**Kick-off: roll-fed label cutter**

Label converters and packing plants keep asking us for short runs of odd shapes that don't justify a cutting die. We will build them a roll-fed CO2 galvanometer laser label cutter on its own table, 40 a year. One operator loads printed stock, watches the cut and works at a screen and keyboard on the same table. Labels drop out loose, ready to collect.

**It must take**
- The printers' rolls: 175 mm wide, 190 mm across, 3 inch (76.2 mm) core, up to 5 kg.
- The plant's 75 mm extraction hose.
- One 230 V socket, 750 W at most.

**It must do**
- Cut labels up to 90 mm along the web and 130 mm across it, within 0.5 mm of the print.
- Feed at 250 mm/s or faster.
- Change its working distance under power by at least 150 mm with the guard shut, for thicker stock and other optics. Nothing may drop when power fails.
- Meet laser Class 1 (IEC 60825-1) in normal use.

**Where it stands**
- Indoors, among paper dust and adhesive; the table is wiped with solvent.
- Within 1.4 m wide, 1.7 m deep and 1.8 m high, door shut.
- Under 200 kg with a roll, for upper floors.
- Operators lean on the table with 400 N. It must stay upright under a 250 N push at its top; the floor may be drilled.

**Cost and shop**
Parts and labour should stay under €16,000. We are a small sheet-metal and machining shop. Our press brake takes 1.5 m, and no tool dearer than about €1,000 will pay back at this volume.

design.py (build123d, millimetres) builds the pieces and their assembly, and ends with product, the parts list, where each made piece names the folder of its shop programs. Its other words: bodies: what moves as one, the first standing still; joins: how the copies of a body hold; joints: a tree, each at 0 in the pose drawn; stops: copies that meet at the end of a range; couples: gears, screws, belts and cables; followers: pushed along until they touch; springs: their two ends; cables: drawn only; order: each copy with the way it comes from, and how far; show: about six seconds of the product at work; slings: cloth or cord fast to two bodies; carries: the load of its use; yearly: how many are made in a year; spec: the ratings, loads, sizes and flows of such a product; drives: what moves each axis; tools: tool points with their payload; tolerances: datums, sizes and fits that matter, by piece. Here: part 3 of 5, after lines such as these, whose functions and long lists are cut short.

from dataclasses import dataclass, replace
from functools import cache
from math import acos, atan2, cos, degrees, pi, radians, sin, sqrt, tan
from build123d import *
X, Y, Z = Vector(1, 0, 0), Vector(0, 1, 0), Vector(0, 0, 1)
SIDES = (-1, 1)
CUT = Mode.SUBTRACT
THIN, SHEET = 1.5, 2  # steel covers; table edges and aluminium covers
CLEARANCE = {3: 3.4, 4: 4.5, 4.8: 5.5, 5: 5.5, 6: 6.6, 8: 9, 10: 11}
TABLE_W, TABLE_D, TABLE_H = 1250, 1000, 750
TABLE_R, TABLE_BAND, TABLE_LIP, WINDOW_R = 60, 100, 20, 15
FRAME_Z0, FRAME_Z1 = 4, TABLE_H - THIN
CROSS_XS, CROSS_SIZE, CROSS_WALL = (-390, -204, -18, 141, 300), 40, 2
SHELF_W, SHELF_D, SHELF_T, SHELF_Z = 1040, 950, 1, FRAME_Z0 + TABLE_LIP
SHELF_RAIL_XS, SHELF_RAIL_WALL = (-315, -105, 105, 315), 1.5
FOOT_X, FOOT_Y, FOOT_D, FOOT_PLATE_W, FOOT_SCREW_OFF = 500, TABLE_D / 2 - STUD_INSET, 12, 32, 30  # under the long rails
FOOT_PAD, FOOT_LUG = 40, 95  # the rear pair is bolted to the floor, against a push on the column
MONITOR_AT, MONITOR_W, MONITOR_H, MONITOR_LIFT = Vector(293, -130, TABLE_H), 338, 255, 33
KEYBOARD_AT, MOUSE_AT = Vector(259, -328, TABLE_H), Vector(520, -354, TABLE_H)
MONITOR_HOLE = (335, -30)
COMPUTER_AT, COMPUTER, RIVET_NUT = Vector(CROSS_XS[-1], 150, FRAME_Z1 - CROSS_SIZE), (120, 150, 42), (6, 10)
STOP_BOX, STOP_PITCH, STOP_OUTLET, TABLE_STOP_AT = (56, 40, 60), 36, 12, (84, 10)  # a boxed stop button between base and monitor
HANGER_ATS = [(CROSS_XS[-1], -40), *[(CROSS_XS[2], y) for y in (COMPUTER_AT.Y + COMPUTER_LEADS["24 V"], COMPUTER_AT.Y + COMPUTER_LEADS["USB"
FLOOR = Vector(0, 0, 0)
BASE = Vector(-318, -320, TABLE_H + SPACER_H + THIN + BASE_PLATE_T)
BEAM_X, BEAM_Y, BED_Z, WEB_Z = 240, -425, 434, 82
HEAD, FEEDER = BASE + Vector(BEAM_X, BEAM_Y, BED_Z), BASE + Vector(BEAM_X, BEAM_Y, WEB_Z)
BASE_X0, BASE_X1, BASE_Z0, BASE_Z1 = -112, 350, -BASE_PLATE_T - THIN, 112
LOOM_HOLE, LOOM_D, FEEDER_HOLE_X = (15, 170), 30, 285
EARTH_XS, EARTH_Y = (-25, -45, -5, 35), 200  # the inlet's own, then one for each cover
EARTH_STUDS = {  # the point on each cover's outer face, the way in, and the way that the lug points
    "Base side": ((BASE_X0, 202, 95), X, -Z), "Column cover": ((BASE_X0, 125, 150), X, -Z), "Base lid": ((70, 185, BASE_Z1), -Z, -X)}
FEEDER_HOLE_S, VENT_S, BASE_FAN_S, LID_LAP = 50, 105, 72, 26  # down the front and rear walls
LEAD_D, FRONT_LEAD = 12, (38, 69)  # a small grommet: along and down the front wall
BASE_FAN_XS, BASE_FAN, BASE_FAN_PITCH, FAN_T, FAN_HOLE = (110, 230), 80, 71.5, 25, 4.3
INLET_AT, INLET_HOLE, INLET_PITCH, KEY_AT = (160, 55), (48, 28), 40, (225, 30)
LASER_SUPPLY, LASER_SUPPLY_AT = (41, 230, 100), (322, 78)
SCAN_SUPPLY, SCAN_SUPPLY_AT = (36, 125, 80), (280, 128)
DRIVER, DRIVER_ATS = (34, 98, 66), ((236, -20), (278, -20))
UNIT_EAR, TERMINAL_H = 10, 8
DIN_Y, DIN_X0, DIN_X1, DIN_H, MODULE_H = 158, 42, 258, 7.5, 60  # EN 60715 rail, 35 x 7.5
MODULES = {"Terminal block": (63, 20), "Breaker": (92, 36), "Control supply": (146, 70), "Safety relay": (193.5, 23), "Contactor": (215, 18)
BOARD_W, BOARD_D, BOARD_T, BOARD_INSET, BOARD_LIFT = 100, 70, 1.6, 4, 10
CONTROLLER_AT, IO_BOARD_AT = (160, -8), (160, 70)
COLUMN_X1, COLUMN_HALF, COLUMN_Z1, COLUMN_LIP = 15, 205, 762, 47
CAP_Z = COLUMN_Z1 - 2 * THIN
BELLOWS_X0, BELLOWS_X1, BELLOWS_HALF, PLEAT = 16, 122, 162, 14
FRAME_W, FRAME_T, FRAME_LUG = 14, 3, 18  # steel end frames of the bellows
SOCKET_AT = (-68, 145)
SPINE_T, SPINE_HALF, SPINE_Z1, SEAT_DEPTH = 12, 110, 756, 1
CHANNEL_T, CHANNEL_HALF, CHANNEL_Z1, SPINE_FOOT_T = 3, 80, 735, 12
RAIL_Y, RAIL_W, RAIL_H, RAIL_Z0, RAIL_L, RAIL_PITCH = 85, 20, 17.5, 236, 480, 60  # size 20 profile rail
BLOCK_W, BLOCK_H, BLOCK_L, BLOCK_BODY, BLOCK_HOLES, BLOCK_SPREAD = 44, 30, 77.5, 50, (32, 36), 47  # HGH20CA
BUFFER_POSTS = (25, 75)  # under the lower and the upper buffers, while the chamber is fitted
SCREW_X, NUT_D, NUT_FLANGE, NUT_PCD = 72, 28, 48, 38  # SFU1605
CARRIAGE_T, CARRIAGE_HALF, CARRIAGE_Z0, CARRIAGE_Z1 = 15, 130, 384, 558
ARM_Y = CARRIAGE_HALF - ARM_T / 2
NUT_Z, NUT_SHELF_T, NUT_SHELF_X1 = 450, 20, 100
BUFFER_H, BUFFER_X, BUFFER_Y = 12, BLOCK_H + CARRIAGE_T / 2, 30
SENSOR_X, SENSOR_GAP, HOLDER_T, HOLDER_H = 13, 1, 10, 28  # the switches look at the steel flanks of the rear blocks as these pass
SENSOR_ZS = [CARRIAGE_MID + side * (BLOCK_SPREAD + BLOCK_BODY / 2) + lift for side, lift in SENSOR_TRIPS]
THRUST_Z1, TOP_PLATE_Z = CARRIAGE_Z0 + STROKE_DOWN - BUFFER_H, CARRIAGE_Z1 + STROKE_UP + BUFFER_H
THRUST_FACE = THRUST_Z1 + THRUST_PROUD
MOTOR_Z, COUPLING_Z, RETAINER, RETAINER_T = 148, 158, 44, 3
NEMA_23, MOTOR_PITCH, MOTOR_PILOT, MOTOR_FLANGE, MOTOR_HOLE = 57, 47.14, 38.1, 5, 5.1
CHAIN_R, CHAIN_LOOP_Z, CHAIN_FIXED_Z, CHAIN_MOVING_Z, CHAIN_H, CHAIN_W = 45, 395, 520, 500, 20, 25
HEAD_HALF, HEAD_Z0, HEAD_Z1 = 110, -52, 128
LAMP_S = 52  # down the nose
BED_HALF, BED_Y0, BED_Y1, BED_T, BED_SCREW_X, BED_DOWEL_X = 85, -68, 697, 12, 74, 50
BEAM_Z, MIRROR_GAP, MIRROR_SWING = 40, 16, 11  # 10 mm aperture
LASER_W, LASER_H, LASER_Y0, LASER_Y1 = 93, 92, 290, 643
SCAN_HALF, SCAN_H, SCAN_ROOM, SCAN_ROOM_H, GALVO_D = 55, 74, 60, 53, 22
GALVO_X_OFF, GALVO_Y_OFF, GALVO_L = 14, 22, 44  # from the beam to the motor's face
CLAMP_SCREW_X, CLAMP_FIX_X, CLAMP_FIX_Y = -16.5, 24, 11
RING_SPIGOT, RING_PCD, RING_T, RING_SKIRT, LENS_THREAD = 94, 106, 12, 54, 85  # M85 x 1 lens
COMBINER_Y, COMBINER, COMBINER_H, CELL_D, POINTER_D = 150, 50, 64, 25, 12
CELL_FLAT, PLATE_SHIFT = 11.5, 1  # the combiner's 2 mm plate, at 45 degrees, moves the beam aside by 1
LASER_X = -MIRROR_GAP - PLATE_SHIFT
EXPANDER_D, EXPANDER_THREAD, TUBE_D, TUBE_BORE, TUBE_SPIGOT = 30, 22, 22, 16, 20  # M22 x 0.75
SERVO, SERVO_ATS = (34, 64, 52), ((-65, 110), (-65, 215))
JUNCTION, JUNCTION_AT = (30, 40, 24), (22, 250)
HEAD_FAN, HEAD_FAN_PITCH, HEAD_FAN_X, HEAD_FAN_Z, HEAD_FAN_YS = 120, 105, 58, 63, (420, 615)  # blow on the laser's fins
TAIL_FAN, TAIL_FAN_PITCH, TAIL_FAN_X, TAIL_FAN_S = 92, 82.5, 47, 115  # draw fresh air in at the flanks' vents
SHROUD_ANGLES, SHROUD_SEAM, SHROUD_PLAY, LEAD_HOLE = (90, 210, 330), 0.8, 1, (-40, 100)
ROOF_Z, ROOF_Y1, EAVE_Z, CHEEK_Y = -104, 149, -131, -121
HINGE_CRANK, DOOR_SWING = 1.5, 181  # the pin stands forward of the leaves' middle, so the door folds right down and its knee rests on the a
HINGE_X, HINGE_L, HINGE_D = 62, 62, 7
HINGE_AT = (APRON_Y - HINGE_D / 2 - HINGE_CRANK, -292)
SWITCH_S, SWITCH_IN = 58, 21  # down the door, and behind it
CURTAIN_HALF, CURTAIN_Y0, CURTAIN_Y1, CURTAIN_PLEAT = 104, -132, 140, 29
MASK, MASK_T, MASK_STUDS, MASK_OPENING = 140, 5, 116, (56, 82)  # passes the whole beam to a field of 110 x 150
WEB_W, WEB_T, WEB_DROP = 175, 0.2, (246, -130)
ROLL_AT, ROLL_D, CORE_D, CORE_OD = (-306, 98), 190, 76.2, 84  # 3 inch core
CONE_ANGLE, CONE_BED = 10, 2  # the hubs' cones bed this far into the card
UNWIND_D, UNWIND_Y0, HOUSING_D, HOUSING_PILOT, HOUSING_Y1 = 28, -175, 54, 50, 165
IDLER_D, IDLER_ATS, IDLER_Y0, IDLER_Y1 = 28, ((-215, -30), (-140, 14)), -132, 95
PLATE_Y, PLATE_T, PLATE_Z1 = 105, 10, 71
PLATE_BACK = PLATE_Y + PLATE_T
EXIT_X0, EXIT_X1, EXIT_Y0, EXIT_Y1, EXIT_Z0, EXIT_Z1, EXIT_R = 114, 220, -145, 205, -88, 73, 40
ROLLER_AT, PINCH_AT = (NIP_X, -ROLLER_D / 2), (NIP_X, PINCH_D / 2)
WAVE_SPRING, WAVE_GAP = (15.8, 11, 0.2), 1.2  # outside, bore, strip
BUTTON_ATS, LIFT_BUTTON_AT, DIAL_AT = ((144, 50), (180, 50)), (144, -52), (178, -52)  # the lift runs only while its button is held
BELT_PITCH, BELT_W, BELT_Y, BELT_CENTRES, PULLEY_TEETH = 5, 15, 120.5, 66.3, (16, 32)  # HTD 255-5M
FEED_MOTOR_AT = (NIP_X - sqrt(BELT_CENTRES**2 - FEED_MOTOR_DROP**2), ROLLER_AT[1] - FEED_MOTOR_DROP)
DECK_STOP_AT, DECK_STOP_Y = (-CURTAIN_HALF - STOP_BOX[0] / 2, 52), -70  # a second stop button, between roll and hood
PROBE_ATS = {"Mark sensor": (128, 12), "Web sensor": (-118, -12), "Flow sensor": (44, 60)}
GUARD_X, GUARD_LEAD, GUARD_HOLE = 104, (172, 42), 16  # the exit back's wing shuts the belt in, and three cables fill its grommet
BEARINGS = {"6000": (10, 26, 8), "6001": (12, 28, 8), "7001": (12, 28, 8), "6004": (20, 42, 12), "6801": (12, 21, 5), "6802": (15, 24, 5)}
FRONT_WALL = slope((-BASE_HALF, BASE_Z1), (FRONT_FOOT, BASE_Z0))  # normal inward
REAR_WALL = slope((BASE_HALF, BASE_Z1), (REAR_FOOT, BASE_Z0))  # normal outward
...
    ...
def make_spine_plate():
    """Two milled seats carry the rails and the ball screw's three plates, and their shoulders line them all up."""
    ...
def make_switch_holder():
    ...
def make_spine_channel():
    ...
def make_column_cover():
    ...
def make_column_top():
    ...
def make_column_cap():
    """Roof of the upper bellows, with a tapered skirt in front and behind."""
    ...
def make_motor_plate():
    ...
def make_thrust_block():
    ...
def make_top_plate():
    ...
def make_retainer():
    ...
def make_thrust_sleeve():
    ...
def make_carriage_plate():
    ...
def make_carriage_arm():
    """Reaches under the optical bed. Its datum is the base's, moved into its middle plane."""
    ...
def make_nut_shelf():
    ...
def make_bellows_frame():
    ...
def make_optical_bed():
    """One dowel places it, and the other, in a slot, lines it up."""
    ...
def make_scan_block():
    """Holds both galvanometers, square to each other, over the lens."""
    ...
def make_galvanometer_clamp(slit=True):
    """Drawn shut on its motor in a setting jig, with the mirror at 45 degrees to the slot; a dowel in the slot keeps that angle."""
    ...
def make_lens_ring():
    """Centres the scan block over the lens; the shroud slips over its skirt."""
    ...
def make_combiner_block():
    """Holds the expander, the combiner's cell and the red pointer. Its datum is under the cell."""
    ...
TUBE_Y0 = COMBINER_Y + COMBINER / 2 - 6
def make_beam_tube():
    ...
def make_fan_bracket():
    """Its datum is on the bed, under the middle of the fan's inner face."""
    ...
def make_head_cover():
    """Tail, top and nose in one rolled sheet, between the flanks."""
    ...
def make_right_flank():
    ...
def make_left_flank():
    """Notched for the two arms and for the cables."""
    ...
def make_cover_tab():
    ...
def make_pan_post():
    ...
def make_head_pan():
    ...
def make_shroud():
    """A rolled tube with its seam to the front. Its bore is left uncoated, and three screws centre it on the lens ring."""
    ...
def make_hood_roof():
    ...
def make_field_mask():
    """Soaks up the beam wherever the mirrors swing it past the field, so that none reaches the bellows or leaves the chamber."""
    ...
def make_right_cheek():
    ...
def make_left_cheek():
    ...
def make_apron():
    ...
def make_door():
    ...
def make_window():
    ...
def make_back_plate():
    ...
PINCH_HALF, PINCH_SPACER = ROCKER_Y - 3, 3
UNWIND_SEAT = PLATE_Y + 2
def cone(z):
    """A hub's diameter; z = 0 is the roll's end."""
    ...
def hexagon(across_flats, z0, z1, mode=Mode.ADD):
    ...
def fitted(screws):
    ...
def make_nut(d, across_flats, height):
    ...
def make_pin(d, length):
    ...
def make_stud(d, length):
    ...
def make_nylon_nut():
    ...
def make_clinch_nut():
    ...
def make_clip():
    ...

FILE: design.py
@cache
def make_bearing(number):
    """Inner and outer ring."""
    bore, outside, width = BEARINGS[number]
    race = round(bore + 0.32 * (outside - bore), 1)
    return bush(race, bore, width), bush(outside, race + 0.6, width)


def levelling_foot():
    spun((0, 0), (FOOT_PAD, 0), (FOOT_PAD, 3), (FOOT_D, 3), (FOOT_D, SHELF_Z - 0.5), (0, SHELF_Z - 0.5))
    hexagon(6, SHELF_Z - 7, SHELF_Z, CUT)


def make_levelling_foot():
    with BuildPart() as part:
        levelling_foot()
    return part.part


def make_anchor_foot():
    with BuildPart() as part:
        levelling_foot()
        prism(slots(FOOT_LUG + FOOT_PAD, FOOT_PAD, [(0, FOOT_LUG / 2)], 90), "z", 0, 3)
        bores(CLEARANCE[10], 3, Z, (0, FOOT_LUG, 0))
    return part.part


def make_cable_hanger():
    drop = COMPUTER[2] / 2
    with BuildPart() as part:
        block(-10, 10, -6, 6, -2, 0)
        block(-3, 3, -2, 2, -drop, 0)
        pins(10, 6, X, (-3, 0, -drop))
        bores(5.4, 6, X, (-3, 0, -drop))
    return part.part

def make_grommet(hole, wall):
    with BuildPart() as part:
        spun((hole - 4, -1.5), (hole + 1.4, -1.5), (hole + 1.4, 0), (hole, 0), (hole, wall), (hole + 5, wall), (hole + 5, wall + 1.5), (hole - 4, wall + 1.5))
    return part.part


def make_stepper(length):
    with BuildPart() as part:
        prism(rectangle(-NEMA_23 / 2, NEMA_23 / 2, -NEMA_23 / 2, NEMA_23 / 2, 4), "z", -length, 0)
        for u, v in square(NEMA_23):
            block(u - 11, u + 11, v - 11, v + 11, -length, -MOTOR_FLANGE, CUT)
        pins(MOTOR_PILOT, 1.6, Z, (0, 0, 0))
        bores(MOTOR_HOLE, MOTOR_FLANGE, -Z, *at_z(0, *square(MOTOR_PITCH)))
        spun((0, 2), (8.1, 2), (8.1, -12), (36.2, -12), (36.2, -64), (8.1, -64), (8.1, -73), (0, -73), mode=CUT)
    return part.part


def make_stepper_rotor(shaft):
    with BuildPart() as part:
        spun((0, shaft), (7, shaft), (8, shaft - 0.5), (8, -12.1), (36, -12.1), (36, -63.9), (8, -63.9), (8, -72), (0, -72))
        block(3.5, 5, -5, 5, 6, shaft, CUT)
    return part.part


COUPLING_L, LIFT_SHAFT, FEED_SHAFT, LIFT_MOTOR_L, FEED_MOTOR_L = 34, 24, 30, 116, 76
SCREW_Z0, LOCK_NUT_Z, FLOAT_Z = COUPLING_Z + 20, THRUST_FACE - 32, TOP_PLATE_Z + 2


def make_coupling():
    with BuildPart() as part:
        spun((8, 0), (25, 0), (25, 11), (24, 11), (24, 23), (25, 23), (25, COUPLING_L), (10, COUPLING_L), (10, 17), (8, 17))
    return part.part


def make_ball_screw():
    groove = FLOAT_Z + 8
    with BuildPart() as part:
        spun((0, SCREW_Z0), (10, SCREW_Z0), (10, LOCK_NUT_Z - 2), (12, LOCK_NUT_Z - 2), (12, THRUST_FACE), (16, THRUST_FACE), (16, FLOAT_Z - 2), (14, FLOAT_Z), (10, FLOAT_Z),
             (10, groove), (8, groove), (8, groove + 1.05), (10, groove + 1.05), (10, groove + 3), (9, groove + 3.5), (0, groove + 3.5))
    return part.part


def make_ball_nut():
    with BuildPart() as part:
        spun((16.1, -10), (NUT_FLANGE, -10), (NUT_FLANGE, 0), (NUT_D, 0), (NUT_D, 40), (16.1, 40))
        block(-20, 20, -30, 30, -10, 40, Mode.INTERSECT)
        bores(CLEARANCE[5], 10, -Z, *at_z(0, *NUT_HOLES))
    return part.part


def rail_section(play):
    half = [(-play, RAIL_W / 2 + play), (6, RAIL_W / 2 + play), (8, 7.5 + play), (11 - play, 7.5 + play), (13 - play, RAIL_W / 2 + play), (RAIL_H + play, RAIL_W / 2 + play)]
    return outline(*half, *[(x, -y) for x, y in half[::-1]])


def make_rail():
    with BuildPart() as part:
        prism(rail_section(0), "z", 0, RAIL_L)
        bores(6, RAIL_H, X, *[(0, 0, z) for z in RAIL_HOLES])
        bores(9.5, RAIL_H, X, *[(9, 0, z) for z in RAIL_HOLES])
    return part.part


BLOCK_THREADS = [(BLOCK_H, y, z) for y, z in square(*BLOCK_HOLES)]


def make_rail_block():
    with BuildPart() as part:
        block(4.6, BLOCK_H, -BLOCK_W / 2, BLOCK_W / 2, -BLOCK_BODY / 2, BLOCK_BODY / 2)
        block(4.6, BLOCK_H - 1, 1 - BLOCK_W / 2, BLOCK_W / 2 - 1, -BLOCK_L / 2, BLOCK_L / 2)
        prism(rail_section(0.04), "z", -BLOCK_L, BLOCK_L, CUT)
        bores(5, 7, -X, *BLOCK_THREADS)
    return part.part


def make_buffer():
    with BuildPart() as part:
        spun((0, -8), (4, -8), (4, 0), (15, 0), (15, BUFFER_H - 2), (11, BUFFER_H), (0, BUFFER_H))
    return part.part


def make_buffer_post(length):
    with BuildPart() as part:
        hexagon(7, 0, length)
        pins(4, 8, -Z, (0, 0, 0))
        bores(4, 10, -Z, (0, 0, length))
    return part.part


SENSOR_L, PROBE_L, PROBE_Y = 30, 45, 75


def make_sensor(length):
    """An M8 x 1 barrel, its face at z = 0."""
    with BuildPart() as part:
        spun((0, 0), (7, 0), (8, 0.5), (8, length), (0, length))
    return part.part


def pleated(x0, x1, half, height, pleats, depth):
    """A pleated U that is open toward -x, bonded and riveted to a frame at each end."""
    def u_shape(inset, wall):
        x, y = x1 - inset, half - inset
        return outline((x0, -y), (x, -y), (x, y), (x0, y), (x0, y - wall), (x - wall, y - wall), (x - wall, wall - y), (x0, wall - y))

    step = (height - 2 * FRAME_T) / (2 * pleats)
    loft([Pos(Z=FRAME_T + k * step) * u_shape(depth * (k % 2), 1.5) for k in range(2 * pleats + 1)], ruled=True)
    prism(u_shape(0, FRAME_W), "z", 0, FRAME_T)
    prism(u_shape(0, FRAME_W), "z", height - FRAME_T, height)


LOWER_BELLOWS_H, CURTAIN_H = CARRIAGE_Z0 - SHEET - BASE_Z1, BED_Z - WEB_Z + ROOF_Z - SHEET - CURTAIN_Z
BELLOWS_THREADS = [(x, y) for x, y, _ in BELLOWS_SCREWS.points[:2]]


def make_lower_bellows():
    with BuildPart() as part:
        pleated(BELLOWS_X0, BELLOWS_X1, BELLOWS_HALF, LOWER_BELLOWS_H, 20, PLEAT)
        block(BELLOWS_X1, BELLOWS_X1 + FRAME_LUG, -BELLOWS_HALF, BELLOWS_HALF, 0, FRAME_T)
        clearance(BELLOWS_FOOT_SCREWS.seen_from(BASE + Z * BASE_Z1))
        bores(4, FRAME_T, -Z, *at_z(LOWER_BELLOWS_H, *BELLOWS_THREADS))
    return part.part


def make_upper_bellows():
    with BuildPart() as part:
        pleated(BELLOWS_X0, BELLOWS_X1, BELLOWS_HALF, CAP_Z - CARRIAGE_Z1 - SHEET, 15, PLEAT)
        bores(4, FRAME_T, Z, *at_z(0, *BELLOWS_THREADS))
    return part.part


CURTAIN_THREADS = [*[((y, x, CURTAIN_H), -Z) for x, y, _ in ROOF_SCREWS.points], *[((y - SHEET, x, CURTAIN_H + SHEET + z - ROOF_Z), -X) for x, y, z in EAVE_SCREWS.points]]


def make_chamber_bellows():
    """Its x is the feeder's y. The lower frame hooks round the deck's front edge and is screwed down behind; the upper one is screwed to roof and eave."""
    top, eave, leg = CURTAIN_H, ROOF_Y1 - SHEET, CURTAIN_HALF - FRAME_W
    with BuildPart() as part:
        pleated(CURTAIN_Y0, CURTAIN_Y1, CURTAIN_HALF, top, 5, CURTAIN_PLEAT)
        block(CURTAIN_Y0 - FRAME_W, CURTAIN_Y0, -CURTAIN_HALF, CURTAIN_HALF, top - FRAME_T, top)
        prism(folded(FRAME_T, (eave, top - 22), (eave, top), (CURTAIN_Y1, top)), "y", -leg, leg)
        block(CURTAIN_Y1, CURTAIN_Y1 + FRAME_LUG + 2, -leg, leg, 0, FRAME_T)
        hook = outline((CURTAIN_Y0, FRAME_T), (CURTAIN_Y0 - FRAME_T, FRAME_T), (CURTAIN_Y0 - FRAME_T, -5), (CURTAIN_Y0 + 8, -5), (CURTAIN_Y0 + 8, -THIN - 0.3), (CURTAIN_Y0, -THIN - 0.3))
        for y in (leg, -leg - 10):
            prism(hook, "y", y, y + 10)
        bores(CLEARANCE[4], FRAME_T, Z, *[(y, x, 0) for x, y, _ in CURTAIN_SCREWS.points])
        for at, way in CURTAIN_THREADS:
            bores(4, FRAME_T, way, at)
    return part.part


def make_drag_chain():
    def loop(radial, past):
        outer, inner = CHAIN_R + radial / 2, CHAIN_R - radial / 2
        return outline((outer, CHAIN_FIXED_Z + past), (inner, CHAIN_FIXED_Z + past), (inner, CHAIN_LOOP_Z - inner, inner - 0.1), (-inner, CHAIN_LOOP_Z - inner, inner - 0.1),
                       (-inner, CHAIN_MOVING_Z + past), (-outer, CHAIN_MOVING_Z + past), (-outer, CHAIN_LOOP_Z - outer, outer - 0.1), (outer, CHAIN_LOOP_Z - outer, outer - 0.1))

    x0, x1, inner = 3, 3 + CHAIN_W, CHAIN_R - CHAIN_H / 2
    gaps = [Location((0, side * CHAIN_R, z)) for side, top in ((1, CHAIN_FIXED_Z), (-1, CHAIN_MOVING_Z)) for z in range(CHAIN_LOOP_Z + 10, top - 30, 20)]
    gaps += [Location((0, 0, CHAIN_LOOP_Z), (angle, 0, 0)) * Pos(Y=CHAIN_R) for angle in range(195, 360, 30)]
    with BuildPart() as part:
        prism(loop(CHAIN_H, 0), "x", x0, x1)
        prism(loop(CHAIN_H - 4, 1), "x", x0 + 2, x1 - 2, CUT)
        with Locations(*[Pos(X=(x0 + x1) / 2) * gap for gap in gaps]):
            Box(CHAIN_W - 4, CHAIN_H + 4, 11, mode=CUT)
        block(SEAT_DEPTH, SEAT_DEPTH + 4, 19, inner + 2, CHAIN_FIXED_Z - 31, CHAIN_FIXED_Z)
        block(BLOCK_H - 5, BLOCK_H, -inner - 2, -19, CHAIN_MOVING_Z - 31, CHAIN_MOVING_Z)
        clearance(CHAIN_FOOT_SCREWS)
        tapped(CHAIN_END_SCREWS, beyond=0)
    return part.part


def make_unit(size, terminals="top"):
    """A cased supply or driver with a fixing ear at each end and a strip of terminals."""
    width, length, height = size
    with BuildPart() as part:
        block(-width / 2, width / 2, -length / 2, length / 2, 0, height)
        block(-width / 2, width / 2, -length / 2 - UNIT_EAR, length / 2 + UNIT_EAR, 0, SHEET)
        if terminals == "top":
            block(-6, 6, 3 - length / 2, length / 2 - 3, height, height + TERMINAL_H)
        else:
            block(-width / 2 - TERMINAL_H, -width / 2, 5 - length / 2, -20, height - 20, height - 2)
        for z in range(10, height - 10, 8):
            block(width / 2 - 2, width / 2, 8 - length / 2, length / 2 - 8, z, z + 4, CUT)
        bores(CLEARANCE[4], SHEET, Z, *at_z(0, *ears(size, (0, 0))))
    return part.part


def make_computer():
    width, length, height = COMPUTER
    with BuildPart() as part:
        block(-width / 2, width / 2, -length / 2, length / 2, 0, height)
        block(-width / 2, width / 2, -length / 2 - UNIT_EAR, length / 2 + UNIT_EAR, 0, SHEET)
        for x in range(-50, 50, 10):
            block(x + 2, x + 8, -length / 2, length / 2, height - 8, height, CUT)
        bores(CLEARANCE[4], SHEET, Z, *at_z(0, *ears(COMPUTER, (0, 0))))
    return part.part


def make_mounting_rail():
    half = [(12.5, 1), (12.5, DIN_H), (17.5, DIN_H), (17.5, DIN_H - 1), (13.5, DIN_H - 1), (13.5, 0)]
    with BuildPart() as part:
        prism(outline(*half, *[(-y, z) for y, z in half[::-1]]), "x", DIN_X0, DIN_X1)
        clearance(DIN_SCREWS.seen_from(BASE + Y * DIN_Y))
    return part.part


MODULE_SHOULDER = DIN_H + 42


def make_module(width):
    """A DIN 43880 housing, with a catch under each edge of the rail."""
    half = [(17.6, DIN_H), (17.6, DIN_H - 1), (17, DIN_H - 1), (18, 3), (44, 3), (44, MODULE_SHOULDER), (22.5, MODULE_SHOULDER), (22.5, DIN_H + MODULE_H)]
    with BuildPart() as part:
        prism(outline(*half, *[(-y, z) for y, z in half[::-1]]), "x", 0.2 - width / 2, width / 2 - 0.2)
    return part.part


def make_earth_lug():
    with BuildPart() as part:
        pins(9, 1, Z, (0, 0, 0))
        block(-2.5, 2.5, -10, 0, 0, 1)
        pins(6, 10, -Y, (0, -8, 3.2))
        bores(4.3, 1, Z, (0, 0, 0))
    return part.part


def make_controller():
    with BuildPart() as part:
        block(-BOARD_W / 2, BOARD_W / 2, -BOARD_D / 2, BOARD_D / 2, 0, BOARD_T)
        for x, y, size in ((-12, 0, 22), (16, 4, 16), (14, -16, 9)):
            block(x - size / 2, x + size / 2, y - size / 2, y + size / 2, 0, BOARD_T + 2)
        block(-38, 38, 23, 33, 0, BOARD_T + 10)
        block(38, 48, -22, 18, 0, BOARD_T + 10)
        block(-48, -32, -8, 8, 0, BOARD_T + 10)
        bores(3.2, BOARD_T, Z, *at_z(0, *BOARD_HOLES))
    return part.part


def make_board_post():
    with BuildPart() as part:
        hexagon(5.5, 0, BOARD_LIFT)
        pins(3, 6, -Z, (0, 0, 0))
        bores(3, 7, -Z, (0, 0, BOARD_LIFT))
    return part.part


def make_fan(size, pitch):
    with BuildPart() as part:
        prism(rectangle(-size / 2, size / 2, -size / 2, size / 2, 5), "z", 0, FAN_T)
        bores(size - 4, FAN_T, Z, (0, 0, 0))
        bores(FAN_HOLE, FAN_T, Z, *at_z(0, *square(pitch)))
        pins(0.38 * size, FAN_T - 2, Z, (0, 0, 1))
        for z in (0.5, FAN_T - 2):  # a finger guard on each face
            block(1 - size / 2, size / 2 - 1, -2, 2, z, z + 1.5)
            block(-2, 2, 1 - size / 2, size / 2 - 1, z, z + 1.5)
            for d in range(size - 18, round(0.38 * size) + 4, -16):
                spun((d - 3, z), (d, z), (d, z + 1.5), (d - 3, z + 1.5))
        with PolarLocations(0.31 * size, 7), Locations((0, 0, 14)):
            Box(0.28 * size, 0.2 * size, 1.2, rotation=(35, 0, 0))
    return part.part


INLET_DEPTH = 55


def make_inlet():
    width, height = INLET_HOLE
    with BuildPart() as part:
        prism(rectangle(-width / 2 - 3, width / 2 + 3, -INLET_PITCH / 2 - 6, INLET_PITCH / 2 + 6, 4), "x", -3, 0)
        prism(rectangle(0.3 - width / 2, width / 2 - 0.3, 0.3 - height / 2, height / 2 - 0.3, 1), "x", 0, INLET_DEPTH)
        prism(outline((-22, -8), (2, -8), (2, 4), (-2, 8), (-18, 8), (-22, 4)), "x", -3, 14, CUT)  # IEC 60320 C14
        block(-6, -3, 8, 20, -10, 10)
        bores(CLEARANCE[4], 3, -X, *[(0, 0, side * INLET_PITCH / 2) for side in SIDES])
    return part.part


PANEL_PARTS = {  # thread, depth behind the panel's face, profile in front of it
    "Key switch": (19, 34, [(23, 0), (21, 3), (0, 3)]),
    "Pedal socket": (12, 16, [(16, 0), (16, 3), (9, 3), (9, 1), (0, 1)]),
    "Push button": (16, 18, [(19, 0), (19, 3), (15, 3), (15, 5), (0, 5)]),
    "Speed dial": (10, 18, [(26, 0), (26, 3), (24, 17, 2), (0, 17)]),
    "Emission lamp": (8, 18, [(10, 0), (9, 1.5), (0, 2)]),
}


def make_panel_part(name):
    thread, depth, front = PANEL_PARTS[name]
    with BuildPart() as part:
        spun((0, -depth), (thread, -depth), (thread, 0), *front)
    return part.part


def make_panel_nut(name):
    thread = PANEL_PARTS[name][0]
    return make_nut(thread, thread + 4, 3)


STOP_THREADS = [*[((STOP_BOX[0] / 2, 0, (side * STOP_PITCH - STOP_BOX[2]) / 2), -X) for side in SIDES], *[((side * STOP_PITCH / 2, 0, -STOP_BOX[2]), Z) for side in SIDES]]


def make_stop_button():
    """In a box, which has threads in one side and in its floor, and a cable outlet in its floor."""
    width, length, depth = STOP_BOX
    with BuildPart() as part:
        prism(rectangle(-width / 2, width / 2, -length / 2, length / 2, 4), "z", -depth, 0)
        spun((0, 0), (30, 0), (30, 10), (20, 10), (20, 18), (40, 18), (40, 26, 5), (0, 30))
        pins(STOP_OUTLET, 6, -Z, (0, 0, -depth))
        for at, way in STOP_THREADS:
            bores(4, 8, way, at)
    return part.part


def make_laser():
    length = LASER_Y1 - LASER_Y0
    with BuildPart() as part:
        block(-LASER_W / 2, LASER_W / 2, 0, length, 0, LASER_H)
        for z in range(14, LASER_H - 6, 8):
            block(LASER_W / 2 - 14, LASER_W / 2, 12, length - 12, z, z + 5, CUT)
        for x in range(-38, 28, 8):
            block(x, x + 5, 12, length - 12, LASER_H - 14, LASER_H, CUT)
        block(-LASER_W / 2 - 6, -LASER_W / 2, 70, 110, 74, LASER_H)
        pins(15.8, 8, -Y, (0, 0, BEAM_Z))
        bores(8, 14, Y, (0, -8, BEAM_Z))
        bores(6, 11, Z, *at_z(0, *LASER_FEET))
    return part.part


EXPANDER_L = COMBINER_Y - COMBINER / 2 - SCAN_HALF + 4


def make_expander():
    with BuildPart() as part:
        spun((10, -5), (EXPANDER_THREAD, -5), (EXPANDER_THREAD, 0), (EXPANDER_D, 0), (EXPANDER_D, 30), (27, 30), (27, 40), (EXPANDER_D, 40), (EXPANDER_D, EXPANDER_L), (20, EXPANDER_L),
             (20, EXPANDER_L - 3), (0, EXPANDER_L - 3), (0, -2), (10, -2))
    return part.part


def make_combiner_cell():
    """The set screw bears on a flat, which clocks it. The plate's coated face lies on the axis, where the pointer meets the beam."""
    with BuildPart() as part:
        pins(CELL_D - 0.05, 42, Z, (0, 0, -12))
        block(-CELL_D, -CELL_FLAT, -CELL_D, CELL_D, 10, 22, CUT)
        bores(12, CELL_D, Y, (0, -CELL_D / 2, 0))
        bores(8, CELL_D / 2, X, (0, 0, 0))
        Box(20, 2, 16, rotation=(0, 0, 45), align=(Align.CENTER, Align.MIN, Align.CENTER))
    return part.part


POINTER_X, POINTER_L, GALVO_CAN = 13, 30, 16


def make_pointer():
    return make_pin(POINTER_D - 0.05, POINTER_L)


def make_galvanometer():
    """Its face at z = 0; the can at the far end holds the position sensor."""
    body, end = GALVO_D - 0.03, -GALVO_L - GALVO_CAN
    with BuildPart() as part:
        spun((5.06, 0), (body - 1, 0), (body, -0.5), (body, -GALVO_L), (28, -GALVO_L), (28, end), (0, end), (0, -48), (5.06, -48), (5.06, -35), (8.2, -35), (8.2, -5), (5.06, -5))
    return part.part


def make_galvanometer_rotor():
    with BuildPart() as part:
        spun((0, -47), (5, -47), (5, -34.95), (8, -34.95), (8, -5.05), (5, -5.05), (5, 0.5), (8, 0.5), (8, 6), (0, 6))
        block(-5, 5, -1, 1, 3, 6, CUT)
    return part.part


def make_mirror(width, tip):
    half = [(3, 3), (width / 2, 9), (width / 2, tip - 3), (width / 2 - 3, tip)]
    with BuildPart() as part:
        prism(outline(*half, *[(-x, z) for x, z in half[::-1]]), "y", -1, 1)
    return part.part


def make_lens():
    with BuildPart() as part:
        spun((0, 24), (56, 24), (56, 27), (70, 27), (70, 10), (LENS_THREAD, 10), (LENS_THREAD, 0), (90, 0), (90, -28), (82, -28), (78, -22), (0, -25))
    return part.part


def hinge_leaf(side, knuckles):
    pitch, end = HINGE_L / 5, HINGE_L / 2
    front, back = sorted(side * y + HINGE_CRANK for y in (HINGE_D / 2 - 2, HINGE_D / 2))
    block(-end, end, front, back, HINGE_D / 2 + 0.3, 20)
    for k in knuckles:
        x0, x1 = k * pitch - end + 0.05 * (k > 0), (k + 1) * pitch - end - 0.05 * (k < 4)
        pins(HINGE_D - 0.2, x1 - x0, X, (x0, 0, 0))
        block(x0, x1, min(front, HINGE_CRANK), back, 0, HINGE_D)


def make_hinge_frame_leaf():
    with BuildPart() as part:
        hinge_leaf(1, (0, 2, 4))
        pins(3, HINGE_L, X, (-HINGE_L / 2, 0, 0))
    return part.part


def make_hinge_door_leaf():
    with BuildPart() as part:
        hinge_leaf(-1, (1, 3))
        bores(3.1, HINGE_L, X, (-HINGE_L / 2, 0, 0))
    return part.part


SWITCH_THREADS = [(0, side * 11, SWITCH_IN) for side in SIDES]


def make_door_switch():
    with BuildPart() as part:
        block(0, 12, -18, 18, SWITCH_IN - 10, SWITCH_IN + 8)
        bores(4, 12, X, *SWITCH_THREADS)
    return part.part


def make_door_magnet():
    with BuildPart() as part:
        block(1, 11, -18, 18, SHEET, SWITCH_IN - 10)
    return part.part


def pulley_diameter(teeth):
    return teeth * BELT_PITCH / pi - 1.14


def make_pulley(teeth, bore, flanged):
    outside, half = pulley_diameter(teeth), BELT_W / 2 + 0.3
    with BuildPart() as part:
        pins(outside, 2 * half, Z, (0, 0, -half))
        with PolarLocations(outside / 2 - 0.6, teeth):
            Cylinder(1.5, 2 * half, mode=CUT)
        if flanged:
            pins(outside + 6, 1.2, Z, (0, 0, half), (0, 0, -half - 1.2))
        bores(bore, 2 * BELT_W, Z, (0, 0, -BELT_W))
        bores(4, outside / 2, X, (0, 0, 0))
    return part.part


def make_belt():
    def round_pulleys(more):
        (a, b), run = (pulley_diameter(teeth) / 2 + more for teeth in PULLEY_TEETH), Vector(ROLLER_AT) - Vector(FEED_MOTOR_AT)
        spread, heading = degrees(acos((a - b) / run.length)), degrees(atan2(run.Y, run.X))
        small, large = ([Vector(at) + Vector(point) for point in circle(2 * r, (heading + spread, heading + far, heading - spread))] for at, r, far in ((FEED_MOTOR_AT, a, 180), (ROLLER_AT, b, 0)))
        with BuildSketch() as sketch:
            with BuildLine():
                ThreePointArc(*small)
                Line(small[2], large[2])
                ThreePointArc(*large[::-1])
                Line(large[0], small[0])
            make_face()
        return sketch.sketch

    with BuildPart() as part:
        prism(round_pulleys(1.7), "y", BELT_Y, BELT_Y + BELT_W)
        prism(round_pulleys(0), "y", BELT_Y, BELT_Y + BELT_W, CUT)
    return part.part


def make_knurled_nut():
    with BuildPart() as part:
        spun((10, 0), (20, 0), (20, 13), (40, 13), (40, 23), (10, 23))
    return part.part


def make_wave_spring():
    """One open turn with three waves, drawn 0.1 into the faces that it presses."""
    outside, bore, strip = WAVE_SPRING
    rise = (WAVE_GAP + 0.2 - strip) / 2
    with BuildPart() as part:
        for angle in range(15, 346, 15):
            with BuildSketch(Plane.XZ.rotated((0, 0, angle))), Locations(((outside + bore) / 4, WAVE_GAP / 2 + rise * cos(radians(3 * angle - 90)))):
                Rectangle((outside - bore) / 2, strip)
        loft(ruled=True)
    return part.part


def make_label_roll():
    with BuildPart() as part:
        spun((cone(0), 0), (ROLL_D, 0), (ROLL_D, WEB_W), (cone(0), WEB_W), (CORE_D, WEB_W - CONE_BED), (CORE_D, CONE_BED))
    return part.part


def make_thumb_screw():
    with BuildPart() as part:
        spun((0, -8), (3.2, -8), (4, -7.5), (4, 0), (14, 0), (14, 3), (13, 3.5), (0, 3.5))
    return part.part


def make_web():
    """From the roll, under the second idler, through the nip and out."""
    run = Vector(IDLER_ATS[1]) - Vector(ROLL_AT)
    leaves = atan2(run.Y, run.X) + acos((ROLL_D / 2 + WEB_T + IDLER_D / 2) / run.length)
    x, z = ROLL_AT[0] + (ROLL_D / 2 + WEB_T) * cos(leaves), ROLL_AT[1] + (ROLL_D / 2 + WEB_T) * sin(leaves)
    with BuildPart() as part:
        prism(folded(WEB_T, WEB_DROP, (WEB_DROP[0], 0, 30), (x + z * tan(leaves), 0, IDLER_D / 2), (x, z)), "y", -WEB_W / 2, WEB_W / 2)
    return part.part


MONITOR_FACE, BEZEL = -20, 11


def screen_outline(room):
    half = MONITOR_W / 2 - BEZEL + room
    return rectangle(-half, half, MONITOR_LIFT + BEZEL + 3 - room, MONITOR_LIFT + MONITOR_H - BEZEL + room)


def make_monitor():
    with BuildPart() as part:
        spun((0, 0), (140, 0), (140, 5), (60, 13), (0, 14))
        block(-24, 24, 10, 32, 8, 150)
        prism(rectangle(-MONITOR_W / 2, MONITOR_W / 2, MONITOR_LIFT, MONITOR_LIFT + MONITOR_H, 3), "y", MONITOR_FACE, MONITOR_FACE + 12)
        prism(rectangle(-120, 120, 70, 240, 20), "y", MONITOR_FACE + 12, 14)
        prism(screen_outline(1.2), "y", MONITOR_FACE, MONITOR_FACE + 4, CUT)
    return part.part


def make_screen():
    with BuildPart() as part:
        prism(screen_outline(0), "y", MONITOR_FACE + 1.5, MONITOR_FACE + 4)
    return part.part


def make_keyboard():
    pitch, deck = 17, 9
    keys = [(column * pitch - 180 + 8 * (column > 13) + 8 * (column > 16), 54 - row * pitch - 5 * (row > 0)) for row in range(6) for column in range(21)
            if not (row == 5 and 2 < column < 10) and not (13 < column < 17 and row == 3)]
    with BuildPart() as part:
        prism(outline((-199, 72, 6), (-199, -68, 8), (-40, -104, 600), (199, -72, 8), (199, 72, 6)), "z", 0, deck)
        with Locations(*at_z(deck, *keys)):
            Box(pitch - 3, pitch - 3, 8)
        with Locations((6 * pitch - 180, 49 - 5 * pitch, deck)):
            Box(7 * pitch - 3, pitch - 3, 8)
    return part.part


def make_mouse():
    with BuildPart() as part:
        for z, width, length, y in ((0, 58, 98, 0), (10, 64, 106, 0), (24, 56, 90, -3), (33, 36, 58, -8), (36, 12, 20, -10)):
            with BuildSketch(Plane((0, y, z))):
                Ellipse(width / 2, length / 2)
        loft()
        pins(20, 6, X, (-3, 26, 23))
    return part.part


# ---------------------------------------------------------------- places
def place(datum, point=(0, 0, 0), way=Z, across=None):
    """The piece's origin at a point of a datum, its z along way and its x along across."""
    return Location(Plane(datum + Vector(point), x_dir=across or (X if abs(way.X) < 0.9 else Y), z_dir=way))


def axle(at, y=0, way=Y):
    return place(FEEDER, (at[0], y, at[1]), way, Z)


def table_place(u, w):
    """For the edge of the table whose two bands run inward along u and w."""
    size = Vector(TABLE_W, TABLE_D, FRAME_Z1 - FRAME_Z0)
    out = Vector(*[-(a + b) * length / 2 for a, b, length in zip(u, w, size)])
    return place(Z * (FRAME_Z0 + FRAME_Z1) / 2, out, w, u.cross(w))


def clinch_places(screws, behind):
    return [Location(screws.datum) * seat * Rot(180, 0, 0) for seat in screws.seats(behind)]


CORNERS = [Vector(u, v, w) for w in SIDES for v in SIDES for u in SIDES]
LEG_WAYS = [(X * u, Y * v) for v in SIDES[::-1] for u in SIDES[::-1]]
PANELS = {  # place and sheet thickness of each copy
    "Key switch": [(place(BASE, (BASE_X0, *KEY_AT), -X), THIN)],
    "Pedal socket": [(place(BASE, (SOCKET_AT[0], -COLUMN_HALF, SOCKET_AT[1]), -Y), THIN)],
    "Push button": [(axle(at, EXIT_Y0, -Y), THIN) for at in (*BUTTON_ATS, LIFT_BUTTON_AT)],
    "Speed dial": [(axle(DIAL_AT, EXIT_Y0, -Y), THIN)],
    "Emission lamp": [(place(HEAD, NOSE.from_local_coords((0, LAMP_S, 0)), -NOSE.z_dir), SHEET)],
}
CLINCHED = [  # the sheet that holds the nuts, their screws, and how far behind the heads they lie
    ("Base tub", LID_SCREWS, 2 * THIN), ("Base tub", LAP_SCREWS, 2 * THIN), ("Base side", INLET_SCREWS, 3 + THIN), ("Exit back", EXIT_BACK_SCREWS, 2 * THIN),
    ("Spine channel", COLUMN_SCREWS, THIN + CHANNEL_T), ("Base lid", BELLOWS_FOOT_SCREWS, FRAME_T + THIN), ("Lid bracket", LID_SIDE_SCREWS, 2 * THIN),
    ("Deck", CURTAIN_SCREWS, FRAME_T + THIN), ("Web bridge", BRIDGE_SCREWS, PLATE_T + SHEET)]
CLINCHES = [(sheet, at) for sheet, screws, behind in CLINCHED for at in clinch_places(screws, behind)]
STOP_PLACES = [place(FEEDER, (DECK_STOP_AT[0], DECK_STOP_Y, DECK_STOP_AT[1]), -Y), place(Z * (TABLE_H + STOP_BOX[2]), TABLE_STOP_AT)]
GALVO_CLAMPS = [Location(HEAD) * plane.location for plane in CLAMP_PLANES]
BUFFER_SEATS = [[place(BASE, (BUFFER_X, side * BUFFER_Y, z), way) for side in SIDES] for z, way in ((THRUST_Z1, Z), (TOP_PLATE_Z, -Z))]
MASK_STUD_PLACES = [place(HEAD, (x, y, ROOF_Z), -Z) for x, y in square(MASK_STUDS)]
X_GALVO = place(HEAD, (-MIRROR_GAP, 0, BEAM_Z + GALVO_X_OFF), -Z, (X - Y).normalized())
Y_GALVO = place(HEAD, (0, -GALVO_Y_OFF, BEAM_Z), Y, (X - Z).normalized())
SWITCH_PLACE = Location(HEAD) * DOOR.location * Pos(SHEET - HEAD_HALF, SWITCH_S, 0)
STUD_PLACES = [place(BASE, point, way, way.cross(lug)) for point, way, lug in EARTH_STUDS.values()]
EARTH_LUGS = [*[place(BASE, (x, EARTH_Y)) for x in EARTH_XS], *[at * Pos(Z=THIN) for at in STUD_PLACES]]  # coat and anodising are masked under each
LIFT_SENSORS = [place(BASE, (SENSOR_X, RAIL_Y + BLOCK_W / 2 + SENSOR_GAP, z), Y) for z in SENSOR_ZS]
SENSOR_NUTS = [*[place(BASE, (SENSOR_X, SPINE_HALF + HOLDER_T, z), Y) for z in SENSOR_ZS], *[axle(at, PLATE_BACK) for at in PROBE_ATS.values()]]


def panel_parts(name):
    part = make_panel_part(name)
    return [at * part for at, _ in PANELS[name]]


def panel_nuts(name):
    return [at * Pos(Z=-sheet - 3) * make_panel_nut(name) for at, sheet in PANELS[name]]


def copies(piece, *places):
    return [at * piece for at in places]


def on_screw(z):
    return place(BASE, (SCREW_X, 0, z))


ROLLER_BEARINGS = [axle(ROLLER_AT, side * PLATE_Y, Y * side) for side in SIDES]
PINCH_BEARINGS = [axle(PINCH_AT, side * PINCH_HALF, -Y * side) for side in SIDES]
IDLER_BEARINGS = [axle(at, y, way) for at in IDLER_ATS for y, way in ((IDLER_Y0, Y), (IDLER_Y1, -Y))]
UNWIND_BEARINGS = [axle(ROLL_AT, UNWIND_SEAT), axle(ROLL_AT, HOUSING_Y1, -Y)]
THRUST_BEARINGS = [on_screw(THRUST_FACE - 16), on_screw(THRUST_FACE - 8)]
HINGES = [place(HEAD, (side * HINGE_X, *HINGE_AT)) for side in SIDES]

if __name__ == "__main__":
    assembly = Compound(children=[
        *copies(make_long_rail(), *[table_place(Y * -v, Z * -w) for w in SIDES for v in SIDES]),  # Long rail
        *copies(make_short_rail(), *[table_place(X * -u, Z * -w) for w in SIDES for u in SIDES]),  # Short rail
        *copies(make_leg(), *[table_place(u, w) for u, w in LEG_WAYS]),  # Leg
        *copies(make_table_corner(), *[place(Z * (FRAME_Z0 + FRAME_Z1) / 2, (c.X * (TABLE_W / 2 - TABLE_R), c.Y * (TABLE_D / 2 - TABLE_R), c.Z * ((FRAME_Z1 - FRAME_Z0) / 2 - TABLE_R)), c, Vector(2 * c.X, -c.Y, -c.Z)) for c in CORNERS]),  # Table corner
        *copies(make_cross_rail(), *[place(FLOOR, (x, 0, FRAME_Z1)) for x in CROSS_XS]),  # Cross rail
        *copies(make_shelf_rail(), *[place(FLOOR, (x, 0, SHELF_Z)) for x in SHELF_RAIL_XS]),  # Shelf rail
        *copies(make_foot_plate(), *[Location((x, y, SHELF_Z), (0, 0, 180 * (x < 0))) for x, y in FEET]),  # Foot plate
        *copies(make_rail_gusset(), *[Location(X * x) * table_place(Y, way) for way, xs in ((Z, LOWER_GUSSET_XS), (-Z, UPPER_GUSSET_XS)) for x in xs]),  # Rail gusset
        *copies(make_levelling_foot(), *[place(FLOOR, at) for at in FEET[2:]]),  # Levelling foot
        *copies(make_anchor_foot(), *[place(FLOOR, at) for at in FEET[:2]]),  # Anchor foot
        place(Z * SHELF_Z) * make_shelf(),  # Shelf-1
        *fitted(SHELF_SCREWS),  # Shelf screw
        place(Z * FRAME_Z1) * make_table_top(),  # Table top-1
        *copies(make_stud(5, 12), *[place(Z * TABLE_H, at, -Z) for at in STUDS]),  # Top stud
        *copies(make_nut(5, 8, 4.7), *[place(Z * (FRAME_Z1 - SHEET), at, -Z) for at in STUDS]),  # Top nut
        place(Z * FRAME_Z1, MONITOR_HOLE) * make_grommet(LOOM_D, THIN),  # Loom grommet-1

        place(BASE, FRONT_WALL.from_local_coords((FEEDER_HOLE_X, FEEDER_HOLE_S, THIN)), -FRONT_WALL.z_dir) * make_grommet(LOOM_D, THIN),  # Loom grommet-2
        place(Z * FRAME_Z1, (BASE.X + LOOM_HOLE[0], BASE.Y + LOOM_HOLE[1])) * make_grommet(LOOM_D, THIN),  # Loom grommet-3
        place(BASE, (*LOOM_HOLE, BASE_Z0)) * make_grommet(LOOM_D, THIN),  # Loom grommet-4
        place(FEEDER, (GUARD_X, *GUARD_LEAD), X) * make_grommet(GUARD_HOLE, THIN),  # Guard grommet-1
        place(BASE, FRONT_WALL.from_local_coords((*FRONT_LEAD, THIN)), -FRONT_WALL.z_dir) * make_grommet(LEAD_D, THIN),  # Front grommet-1
        *copies(bush(RIVET_NUT[0], 4, RIVET_NUT[1]), *[place(Z * COMPUTER_AT.Z, at) for at in ears(COMPUTER, tuple(COMPUTER_AT))]),  # Rivet nut
        *copies(make_cable_hanger(), *[place(Z * COMPUTER_AT.Z, at) for at in HANGER_ATS]),  # Cable hanger
        place(COMPUTER_AT, way=-Z) * make_computer(),  # Computer-1
        *fitted(COMPUTER_SCREWS),  # Computer screw
        place(MONITOR_AT) * make_monitor(),  # Monitor-1
        place(MONITOR_AT) * make_screen(),  # Monitor screen-1
        place(KEYBOARD_AT) * make_keyboard(),  # Keyboard-1
        place(MOUSE_AT) * make_mouse(),  # Mouse-1
        *copies(make_stop_button(), *STOP_PLACES),  # Stop button
        *fitted(TABLE_STOP_SCREWS),  # Table stop screw

        *copies(make_base_spacer(), *[place(Z * TABLE_H, at) for at in ANCHORS]),  # Base spacer
        place(BASE) * make_base_tub(),  # Base tub-1
        place(BASE) * make_base_side(),  # Base side-1
        place(BASE) * make_base_lid(),  # Base lid-1
        place(BASE) * make_base_plate(),  # Base plate-1
        *copies(make_clinch_nut(), *[at for _, at in CLINCHES]),  # Clinch nut
        *fitted(ANCHOR_SCREWS),  # Anchor screw
        *fitted(LID_SCREWS),  # Lid screw
        *fitted(LAP_SCREWS),  # Lid rear screw
        *copies(make_lid_tab(), *[place(BASE, at + FRONT_WALL.z_dir * THIN, FRONT_WALL.z_dir) for at in LID_TAB_SCREWS.points]),  # Lid tab
        *fitted(LID_TAB_SCREWS),  # Lid front screw
        place(BASE) * make_lid_bracket(),  # Lid bracket-1
        *fitted(LID_BRACKET_SCREWS),  # Lid bracket screw
        *fitted(LID_SIDE_SCREWS),  # Lid side screw
        *copies(make_fan(BASE_FAN, BASE_FAN_PITCH), *[place(BASE, REAR_WALL.from_local_coords((x, BASE_FAN_S, -2 * THIN)), -REAR_WALL.z_dir) for x in BASE_FAN_XS]),  # Base fan
        *fitted(BASE_FAN_SCREWS),  # Base fan screw
        place(BASE, (BASE_X0, *INLET_AT)) * make_inlet(),  # Mains inlet-1
        *fitted(INLET_SCREWS),  # Inlet screw
        *panel_parts("Key switch"),  # Key switch
        *panel_nuts("Key switch"),  # Key switch nut
        place(BASE, LASER_SUPPLY_AT) * make_unit(LASER_SUPPLY, "side"),  # Laser supply-1
        place(BASE, SCAN_SUPPLY_AT) * make_unit(SCAN_SUPPLY),  # Scanner supply-1
        *copies(make_unit(DRIVER), *[place(BASE, at) for at in DRIVER_ATS]),  # Stepper driver
        *fitted(UNIT_SCREWS),  # Unit screw
        place(BASE, (0, DIN_Y)) * make_mounting_rail(),  # Mounting rail-1
        *fitted(DIN_SCREWS),  # Mounting rail screw
        place(BASE, (MODULES["Terminal block"][0], DIN_Y)) * make_module(MODULES["Terminal block"][1]),  # Terminal block-1
        place(BASE, (MODULES["Breaker"][0], DIN_Y)) * make_module(MODULES["Breaker"][1]),  # Breaker-1
        place(BASE, (MODULES["Control supply"][0], DIN_Y)) * make_module(MODULES["Control supply"][1]),  # Control supply-1
        place(BASE, (MODULES["Safety relay"][0], DIN_Y)) * make_module(MODULES["Safety relay"][1]),  # Safety relay-1
        *copies(make_module(MODULES["Contactor"][1]), *[place(BASE, (MODULES["Contactor"][0] + k * MODULES["Contactor"][1], DIN_Y)) for k in range(2)]),  # Contactor
        *copies(make_module(MODULES["Fuse terminal"][1]), *[place(BASE, (MODULES["Fuse terminal"][0] + k * MODULES["Fuse terminal"][1], DIN_Y)) for k in range(2)]),  # Fuse terminal
        *copies(make_earth_lug(), *EARTH_LUGS),  # Earth lug
        *copies(make_stud(4, 10), *STUD_PLACES),  # Earth stud
        *copies(make_nylon_nut(), *[at * Pos(Z=THIN + 1) for at in STUD_PLACES]),  # Earth nut
        *fitted(EARTH_SCREWS),  # Earth screw
        *copies(make_board_post(), *[place(BASE, at) for at in BOARD_POSTS]),  # Board post
        place(BASE, (*CONTROLLER_AT, BOARD_LIFT)) * make_controller(),  # Marking controller-1
        place(BASE, (*IO_BOARD_AT, BOARD_LIFT)) * make_io_board(),  # IO board-1
        *fitted(BOARD_SCREWS),  # Board screw

        place(BASE) * make_spine_foot(),  # Spine foot-1
        place(BASE) * make_spine_plate(),  # Spine plate-1
        place(BASE) * make_spine_channel(),  # Spine channel-1
        *fitted(FOOT_SCREWS),  # Spine screw
        *copies(make_pin(6, 24), *[place(BASE, (x, y, SPINE_FOOT_T), -Z) for x, y in SPINE_DOWELS]),  # Spine dowel
        *copies(make_rail(), *[place(BASE, (0, side * RAIL_Y, RAIL_Z0)) for side in SIDES]),  # Profile rail
        *fitted(RAIL_SCREWS),  # Rail screw
        place(BASE) * make_motor_plate(),  # Motor plate-1
        *fitted(MOTOR_PLATE_SCREWS),  # Motor plate screw
        on_screw(MOTOR_Z) * make_stepper(LIFT_MOTOR_L),  # Lift motor-1
        on_screw(MOTOR_Z) * make_stepper_rotor(LIFT_SHAFT),  # Lift rotor-1
        *fitted(LIFT_MOTOR_SCREWS),  # Lift motor screw
        on_screw(COUPLING_Z) * make_coupling(),  # Coupling-1
        place(BASE) * make_thrust_block(),  # Thrust block-1
        *fitted(THRUST_SCREWS),  # Thrust block screw
        *copies(make_bearing("7001")[0], *THRUST_BEARINGS),  # Thrust bearing inner
        *copies(make_bearing("7001")[1], *THRUST_BEARINGS),  # Thrust bearing outer
        on_screw(THRUST_FACE) * make_retainer(),  # Retainer-1
        *fitted(RETAINER_SCREWS),  # Retainer screw
        on_screw(LOCK_NUT_Z + 6) * make_thrust_sleeve(),  # Thrust sleeve-1
        on_screw(LOCK_NUT_Z) * make_nut(12, 18, 6),  # Lock nut, thread lock-1
        on_screw(0) * make_ball_screw(),  # Ball screw-1
        on_screw(NUT_Z) * make_ball_nut(),  # Ball nut-1
        place(BASE) * make_top_plate(),  # Top plate-1
        *fitted(TOP_PLATE_SCREWS),  # Top plate screw
        on_screw(FLOAT_Z) * make_bearing("6000")[0],  # Top bearing inner-1
        on_screw(FLOAT_Z) * make_bearing("6000")[1],  # Top bearing outer-1
        on_screw(FLOAT_Z + 8) * make_clip(),  # Top clip-1
        *copies(make_buffer_post(BUFFER_POSTS[0]), *BUFFER_SEATS[0]),  # Lower buffer post
        *copies(make_buffer_post(BUFFER_POSTS[1]), *BUFFER_SEATS[1]),  # Upper buffer post
        *copies(make_buffer(), *[at * Pos(Z=post) for seats, post in zip(BUFFER_SEATS, BUFFER_POSTS) for at in seats]),  # Buffer
        *copies(make_switch_holder(), *[place(BASE, (0, 0, z)) for z in SENSOR_ZS]),  # Switch holder
        *fitted(HOLDER_SCREWS),  # Switch holder screw
        LIFT_SENSORS[1] * make_sensor(SENSOR_L),  # Home switch-1
        *copies(make_sensor(SENSOR_L), LIFT_SENSORS[0], LIFT_SENSORS[2]),  # Limit switch
        *copies(make_nut(8, 13, 4), *SENSOR_NUTS),  # Sensor nut
        place(BASE) * make_drag_chain(),  # Drag chain-1
        *fitted(CHAIN_FOOT_SCREWS),  # Chain foot screw
        *fitted(CHAIN_END_SCREWS),  # Chain end screw
        place(BASE) * make_column_cover(),  # Column cover-1
        place(BASE, (0, 0, COLUMN_Z1)) * make_column_top(),  # Column top-1
        *fitted(COLUMN_SCREWS),  # Column screw
        place(BASE) * make_column_cap(),  # Column cap-1
        *fitted(CAP_SCREWS),  # Cap screw
        *panel_parts("Pedal socket"),  # Pedal socket
        *panel_nuts("Pedal socket"),  # Pedal socket nut
        place(BASE, (0, 0, BASE_Z1)) * make_lower_bellows(),  # Lower bellows-1
        *fitted(BELLOWS_FOOT_SCREWS),  # Bellows foot screw
        place(BASE, (0, 0, CARRIAGE_Z1 + SHEET)) * make_upper_bellows(),  # Upper bellows-1
        *fitted(BELLOWS_SCREWS),  # Bellows screw, thread lock

        *copies(make_rail_block(), *[place(BASE, (0, y, z)) for y, z in BLOCKS]),  # Rail block
        place(BASE) * make_carriage_plate(),  # Carriage plate-1
        *fitted(BLOCK_SCREWS),  # Block screw
        *copies(make_carriage_arm(), *[place(BASE, (0, side * ARM_Y)) for side in SIDES]),  # Carriage arm
        *fitted(ARM_SCREWS),  # Arm screw
        place(BASE) * make_nut_shelf(),  # Nut shelf-1
        *fitted(SHELF_END_SCREWS),  # Nut shelf screw
        *fitted(NUT_SCREWS),  # Ball nut screw
        *copies(make_bellows_frame(), place(BASE, (0, 0, CARRIAGE_Z0 - SHEET)), place(BASE, (0, 0, CARRIAGE_Z1))),  # Bellows frame
        *fitted(FRAME_SCREWS),  # Bellows frame screw, thread lock

        place(HEAD) * make_optical_bed(),  # Optical bed-1
        *copies(make_pin(5, 20), *[place(HEAD, (BED_DOWEL_X, y, -BED_T - 10)) for y in BED_ARMS]),  # Bed dowel
        *fitted(BED_SCREWS),  # Bed screw
        place(HEAD, (LASER_X, LASER_Y0)) * make_laser(),  # Laser source-1
        *fitted(LASER_SCREWS),  # Laser screw
        place(HEAD, (LASER_X, TUBE_Y0, BEAM_Z), Y) * make_beam_tube(),  # Beam tube-1
        place(HEAD, (-MIRROR_GAP, COMBINER_Y)) * make_combiner_block(),  # Combiner block-1
        *fitted(COMBINER_SCREWS),  # Combiner screw
        place(HEAD, (-MIRROR_GAP, COMBINER_Y, BEAM_Z)) * make_combiner_cell(),  # Beam combiner-1
        place(HEAD, (POINTER_X - MIRROR_GAP, COMBINER_Y, BEAM_Z), X) * make_pointer(),  # Red pointer-1
        *fitted(OPTIC_SCREWS),  # Optic set screw
        place(HEAD, (-MIRROR_GAP, COMBINER_Y - COMBINER / 2, BEAM_Z), -Y) * make_expander(),  # Beam expander-1
        place(HEAD) * make_scan_block(),  # Scan block-1
        *copies(make_galvanometer(), X_GALVO, Y_GALVO),  # Galvanometer
        *copies(make_galvanometer_rotor(), X_GALVO, Y_GALVO),  # Galvanometer rotor
        X_GALVO * make_mirror(16, GALVO_X_OFF + 7),  # X mirror-1
        Y_GALVO * make_mirror(17, GALVO_Y_OFF + 12),  # Y mirror-1
        *copies(make_galvanometer_clamp(), *GALVO_CLAMPS),  # Galvanometer clamp
        *fitted(CLAMP_SCREWS),  # Galvanometer clamp screw
        *copies(make_pin(5, 20), *[at * Pos(CLAMP_FIX_X, 0, -10) for at in GALVO_CLAMPS]),  # Galvanometer dowel
        *fitted(GALVO_SCREWS),  # Galvanometer screw, thread lock
        place(HEAD) * make_lens_ring(),  # Lens ring-1
        *fitted(RING_SCREWS),  # Lens ring screw
        place(HEAD, (0, 0, -BED_T - RING_T)) * make_lens(),  # Scan lens-1
        *copies(make_unit(SERVO), *[place(HEAD, at) for at in SERVO_ATS]),  # Servo driver
        place(HEAD, JUNCTION_AT) * make_unit(JUNCTION),  # Head terminals-1
        *fitted(SERVO_SCREWS),  # Head unit screw, thread lock
        *copies(make_fan_bracket(), *[place(HEAD, (HEAD_FAN_X, y)) for y in HEAD_FAN_YS]),  # Fan bracket
        *fitted(BRACKET_SCREWS),  # Fan bracket screw, thread lock
        *copies(make_fan(HEAD_FAN, HEAD_FAN_PITCH), *[place(HEAD, (HEAD_FAN_X, y, HEAD_FAN_Z), X) for y in HEAD_FAN_YS]),  # Head fan
        *fitted(HEAD_FAN_SCREWS),  # Head fan screw
        *copies(make_fan(TAIL_FAN, TAIL_FAN_PITCH), *[place(HEAD, TAIL.from_local_coords((side * TAIL_FAN_X, TAIL_FAN_S, -SHEET)), -TAIL.z_dir) for side in SIDES]),  # Tail fan
        *fitted(TAIL_FAN_SCREWS),  # Tail fan screw
        *copies(make_pan_post(), *[place(HEAD, at) for at in POSTS]),  # Pan post
        *fitted(POST_SCREWS),  # Pan post screw
        place(HEAD) * make_head_pan(),  # Head pan-1
        *fitted(PAN_SCREWS),  # Pan screw, thread lock
        place(HEAD) * make_head_cover(),  # Head cover-1
        place(HEAD, (HEAD_HALF - SHEET, 0)) * make_right_flank(),  # Right flank-1
        place(HEAD, (-HEAD_HALF, 0)) * make_left_flank(),  # Left flank-1
        *copies(make_cover_tab(), *[place(HEAD, (x, y, HEAD_Z0 + SHEET)) for x, y in TABS]),  # Cover tab
        *fitted(COVER_SCREWS),  # Head cover screw, thread lock
        *panel_parts("Emission lamp"),  # Emission lamp
        *panel_nuts("Emission lamp"),  # Emission lamp nut
        *copies(make_grommet(LEAD_D, SHEET), place(HEAD, (*LEAD_HOLE, HEAD_Z0)), place(HEAD, (*LEAD_HOLE, ROOF_Z - SHEET))),  # Lead grommet

        place(HEAD) * make_shroud(),  # Shroud-1
        *fitted(SHROUD_SCREWS),  # Shroud screw
        place(HEAD) * make_hood_roof(),  # Hood roof-1
        place(HEAD, (0, 0, ROOF_Z - SHEET)) * make_field_mask(),  # Field mask-1
        *copies(make_stud(4, 15), *MASK_STUD_PLACES),  # Mask stud
        *copies(make_nylon_nut(), *[at * Pos(Z=SHEET + MASK_T) for at in MASK_STUD_PLACES]),  # Mask nut
        place(HEAD, (HEAD_HALF - SHEET, 0)) * make_right_cheek(),  # Right cheek-1
        place(HEAD, (-HEAD_HALF, 0)) * make_left_cheek(),  # Left cheek-1
        place(HEAD) * make_apron(),  # Apron-1
        *copies(make_hinge_frame_leaf(), *HINGES),  # Hinge frame leaf
        *copies(make_hinge_door_leaf(), *HINGES),  # Hinge door leaf
        place(HEAD) * make_door(),  # Door-1
        Location(HEAD) * DOOR.location * Pos(Z=SHEET) * make_window(),  # Window-1
        SWITCH_PLACE * make_door_switch(),  # Door switch-1
        SWITCH_PLACE * make_door_magnet(),  # Door magnet-1
        *fitted(SWITCH_SCREWS),  # Door switch screw
        place(FEEDER, (0, 0, CURTAIN_Z), Z, Y) * make_chamber_bellows(),  # Chamber bellows-1
        *fitted(ROOF_SCREWS),  # Roof screw
        *fitted(EAVE_SCREWS),  # Eave screw
        *fitted(CURTAIN_SCREWS),  # Chamber bellows screw

        place(FEEDER) * make_back_plate(),  # Back plate-1
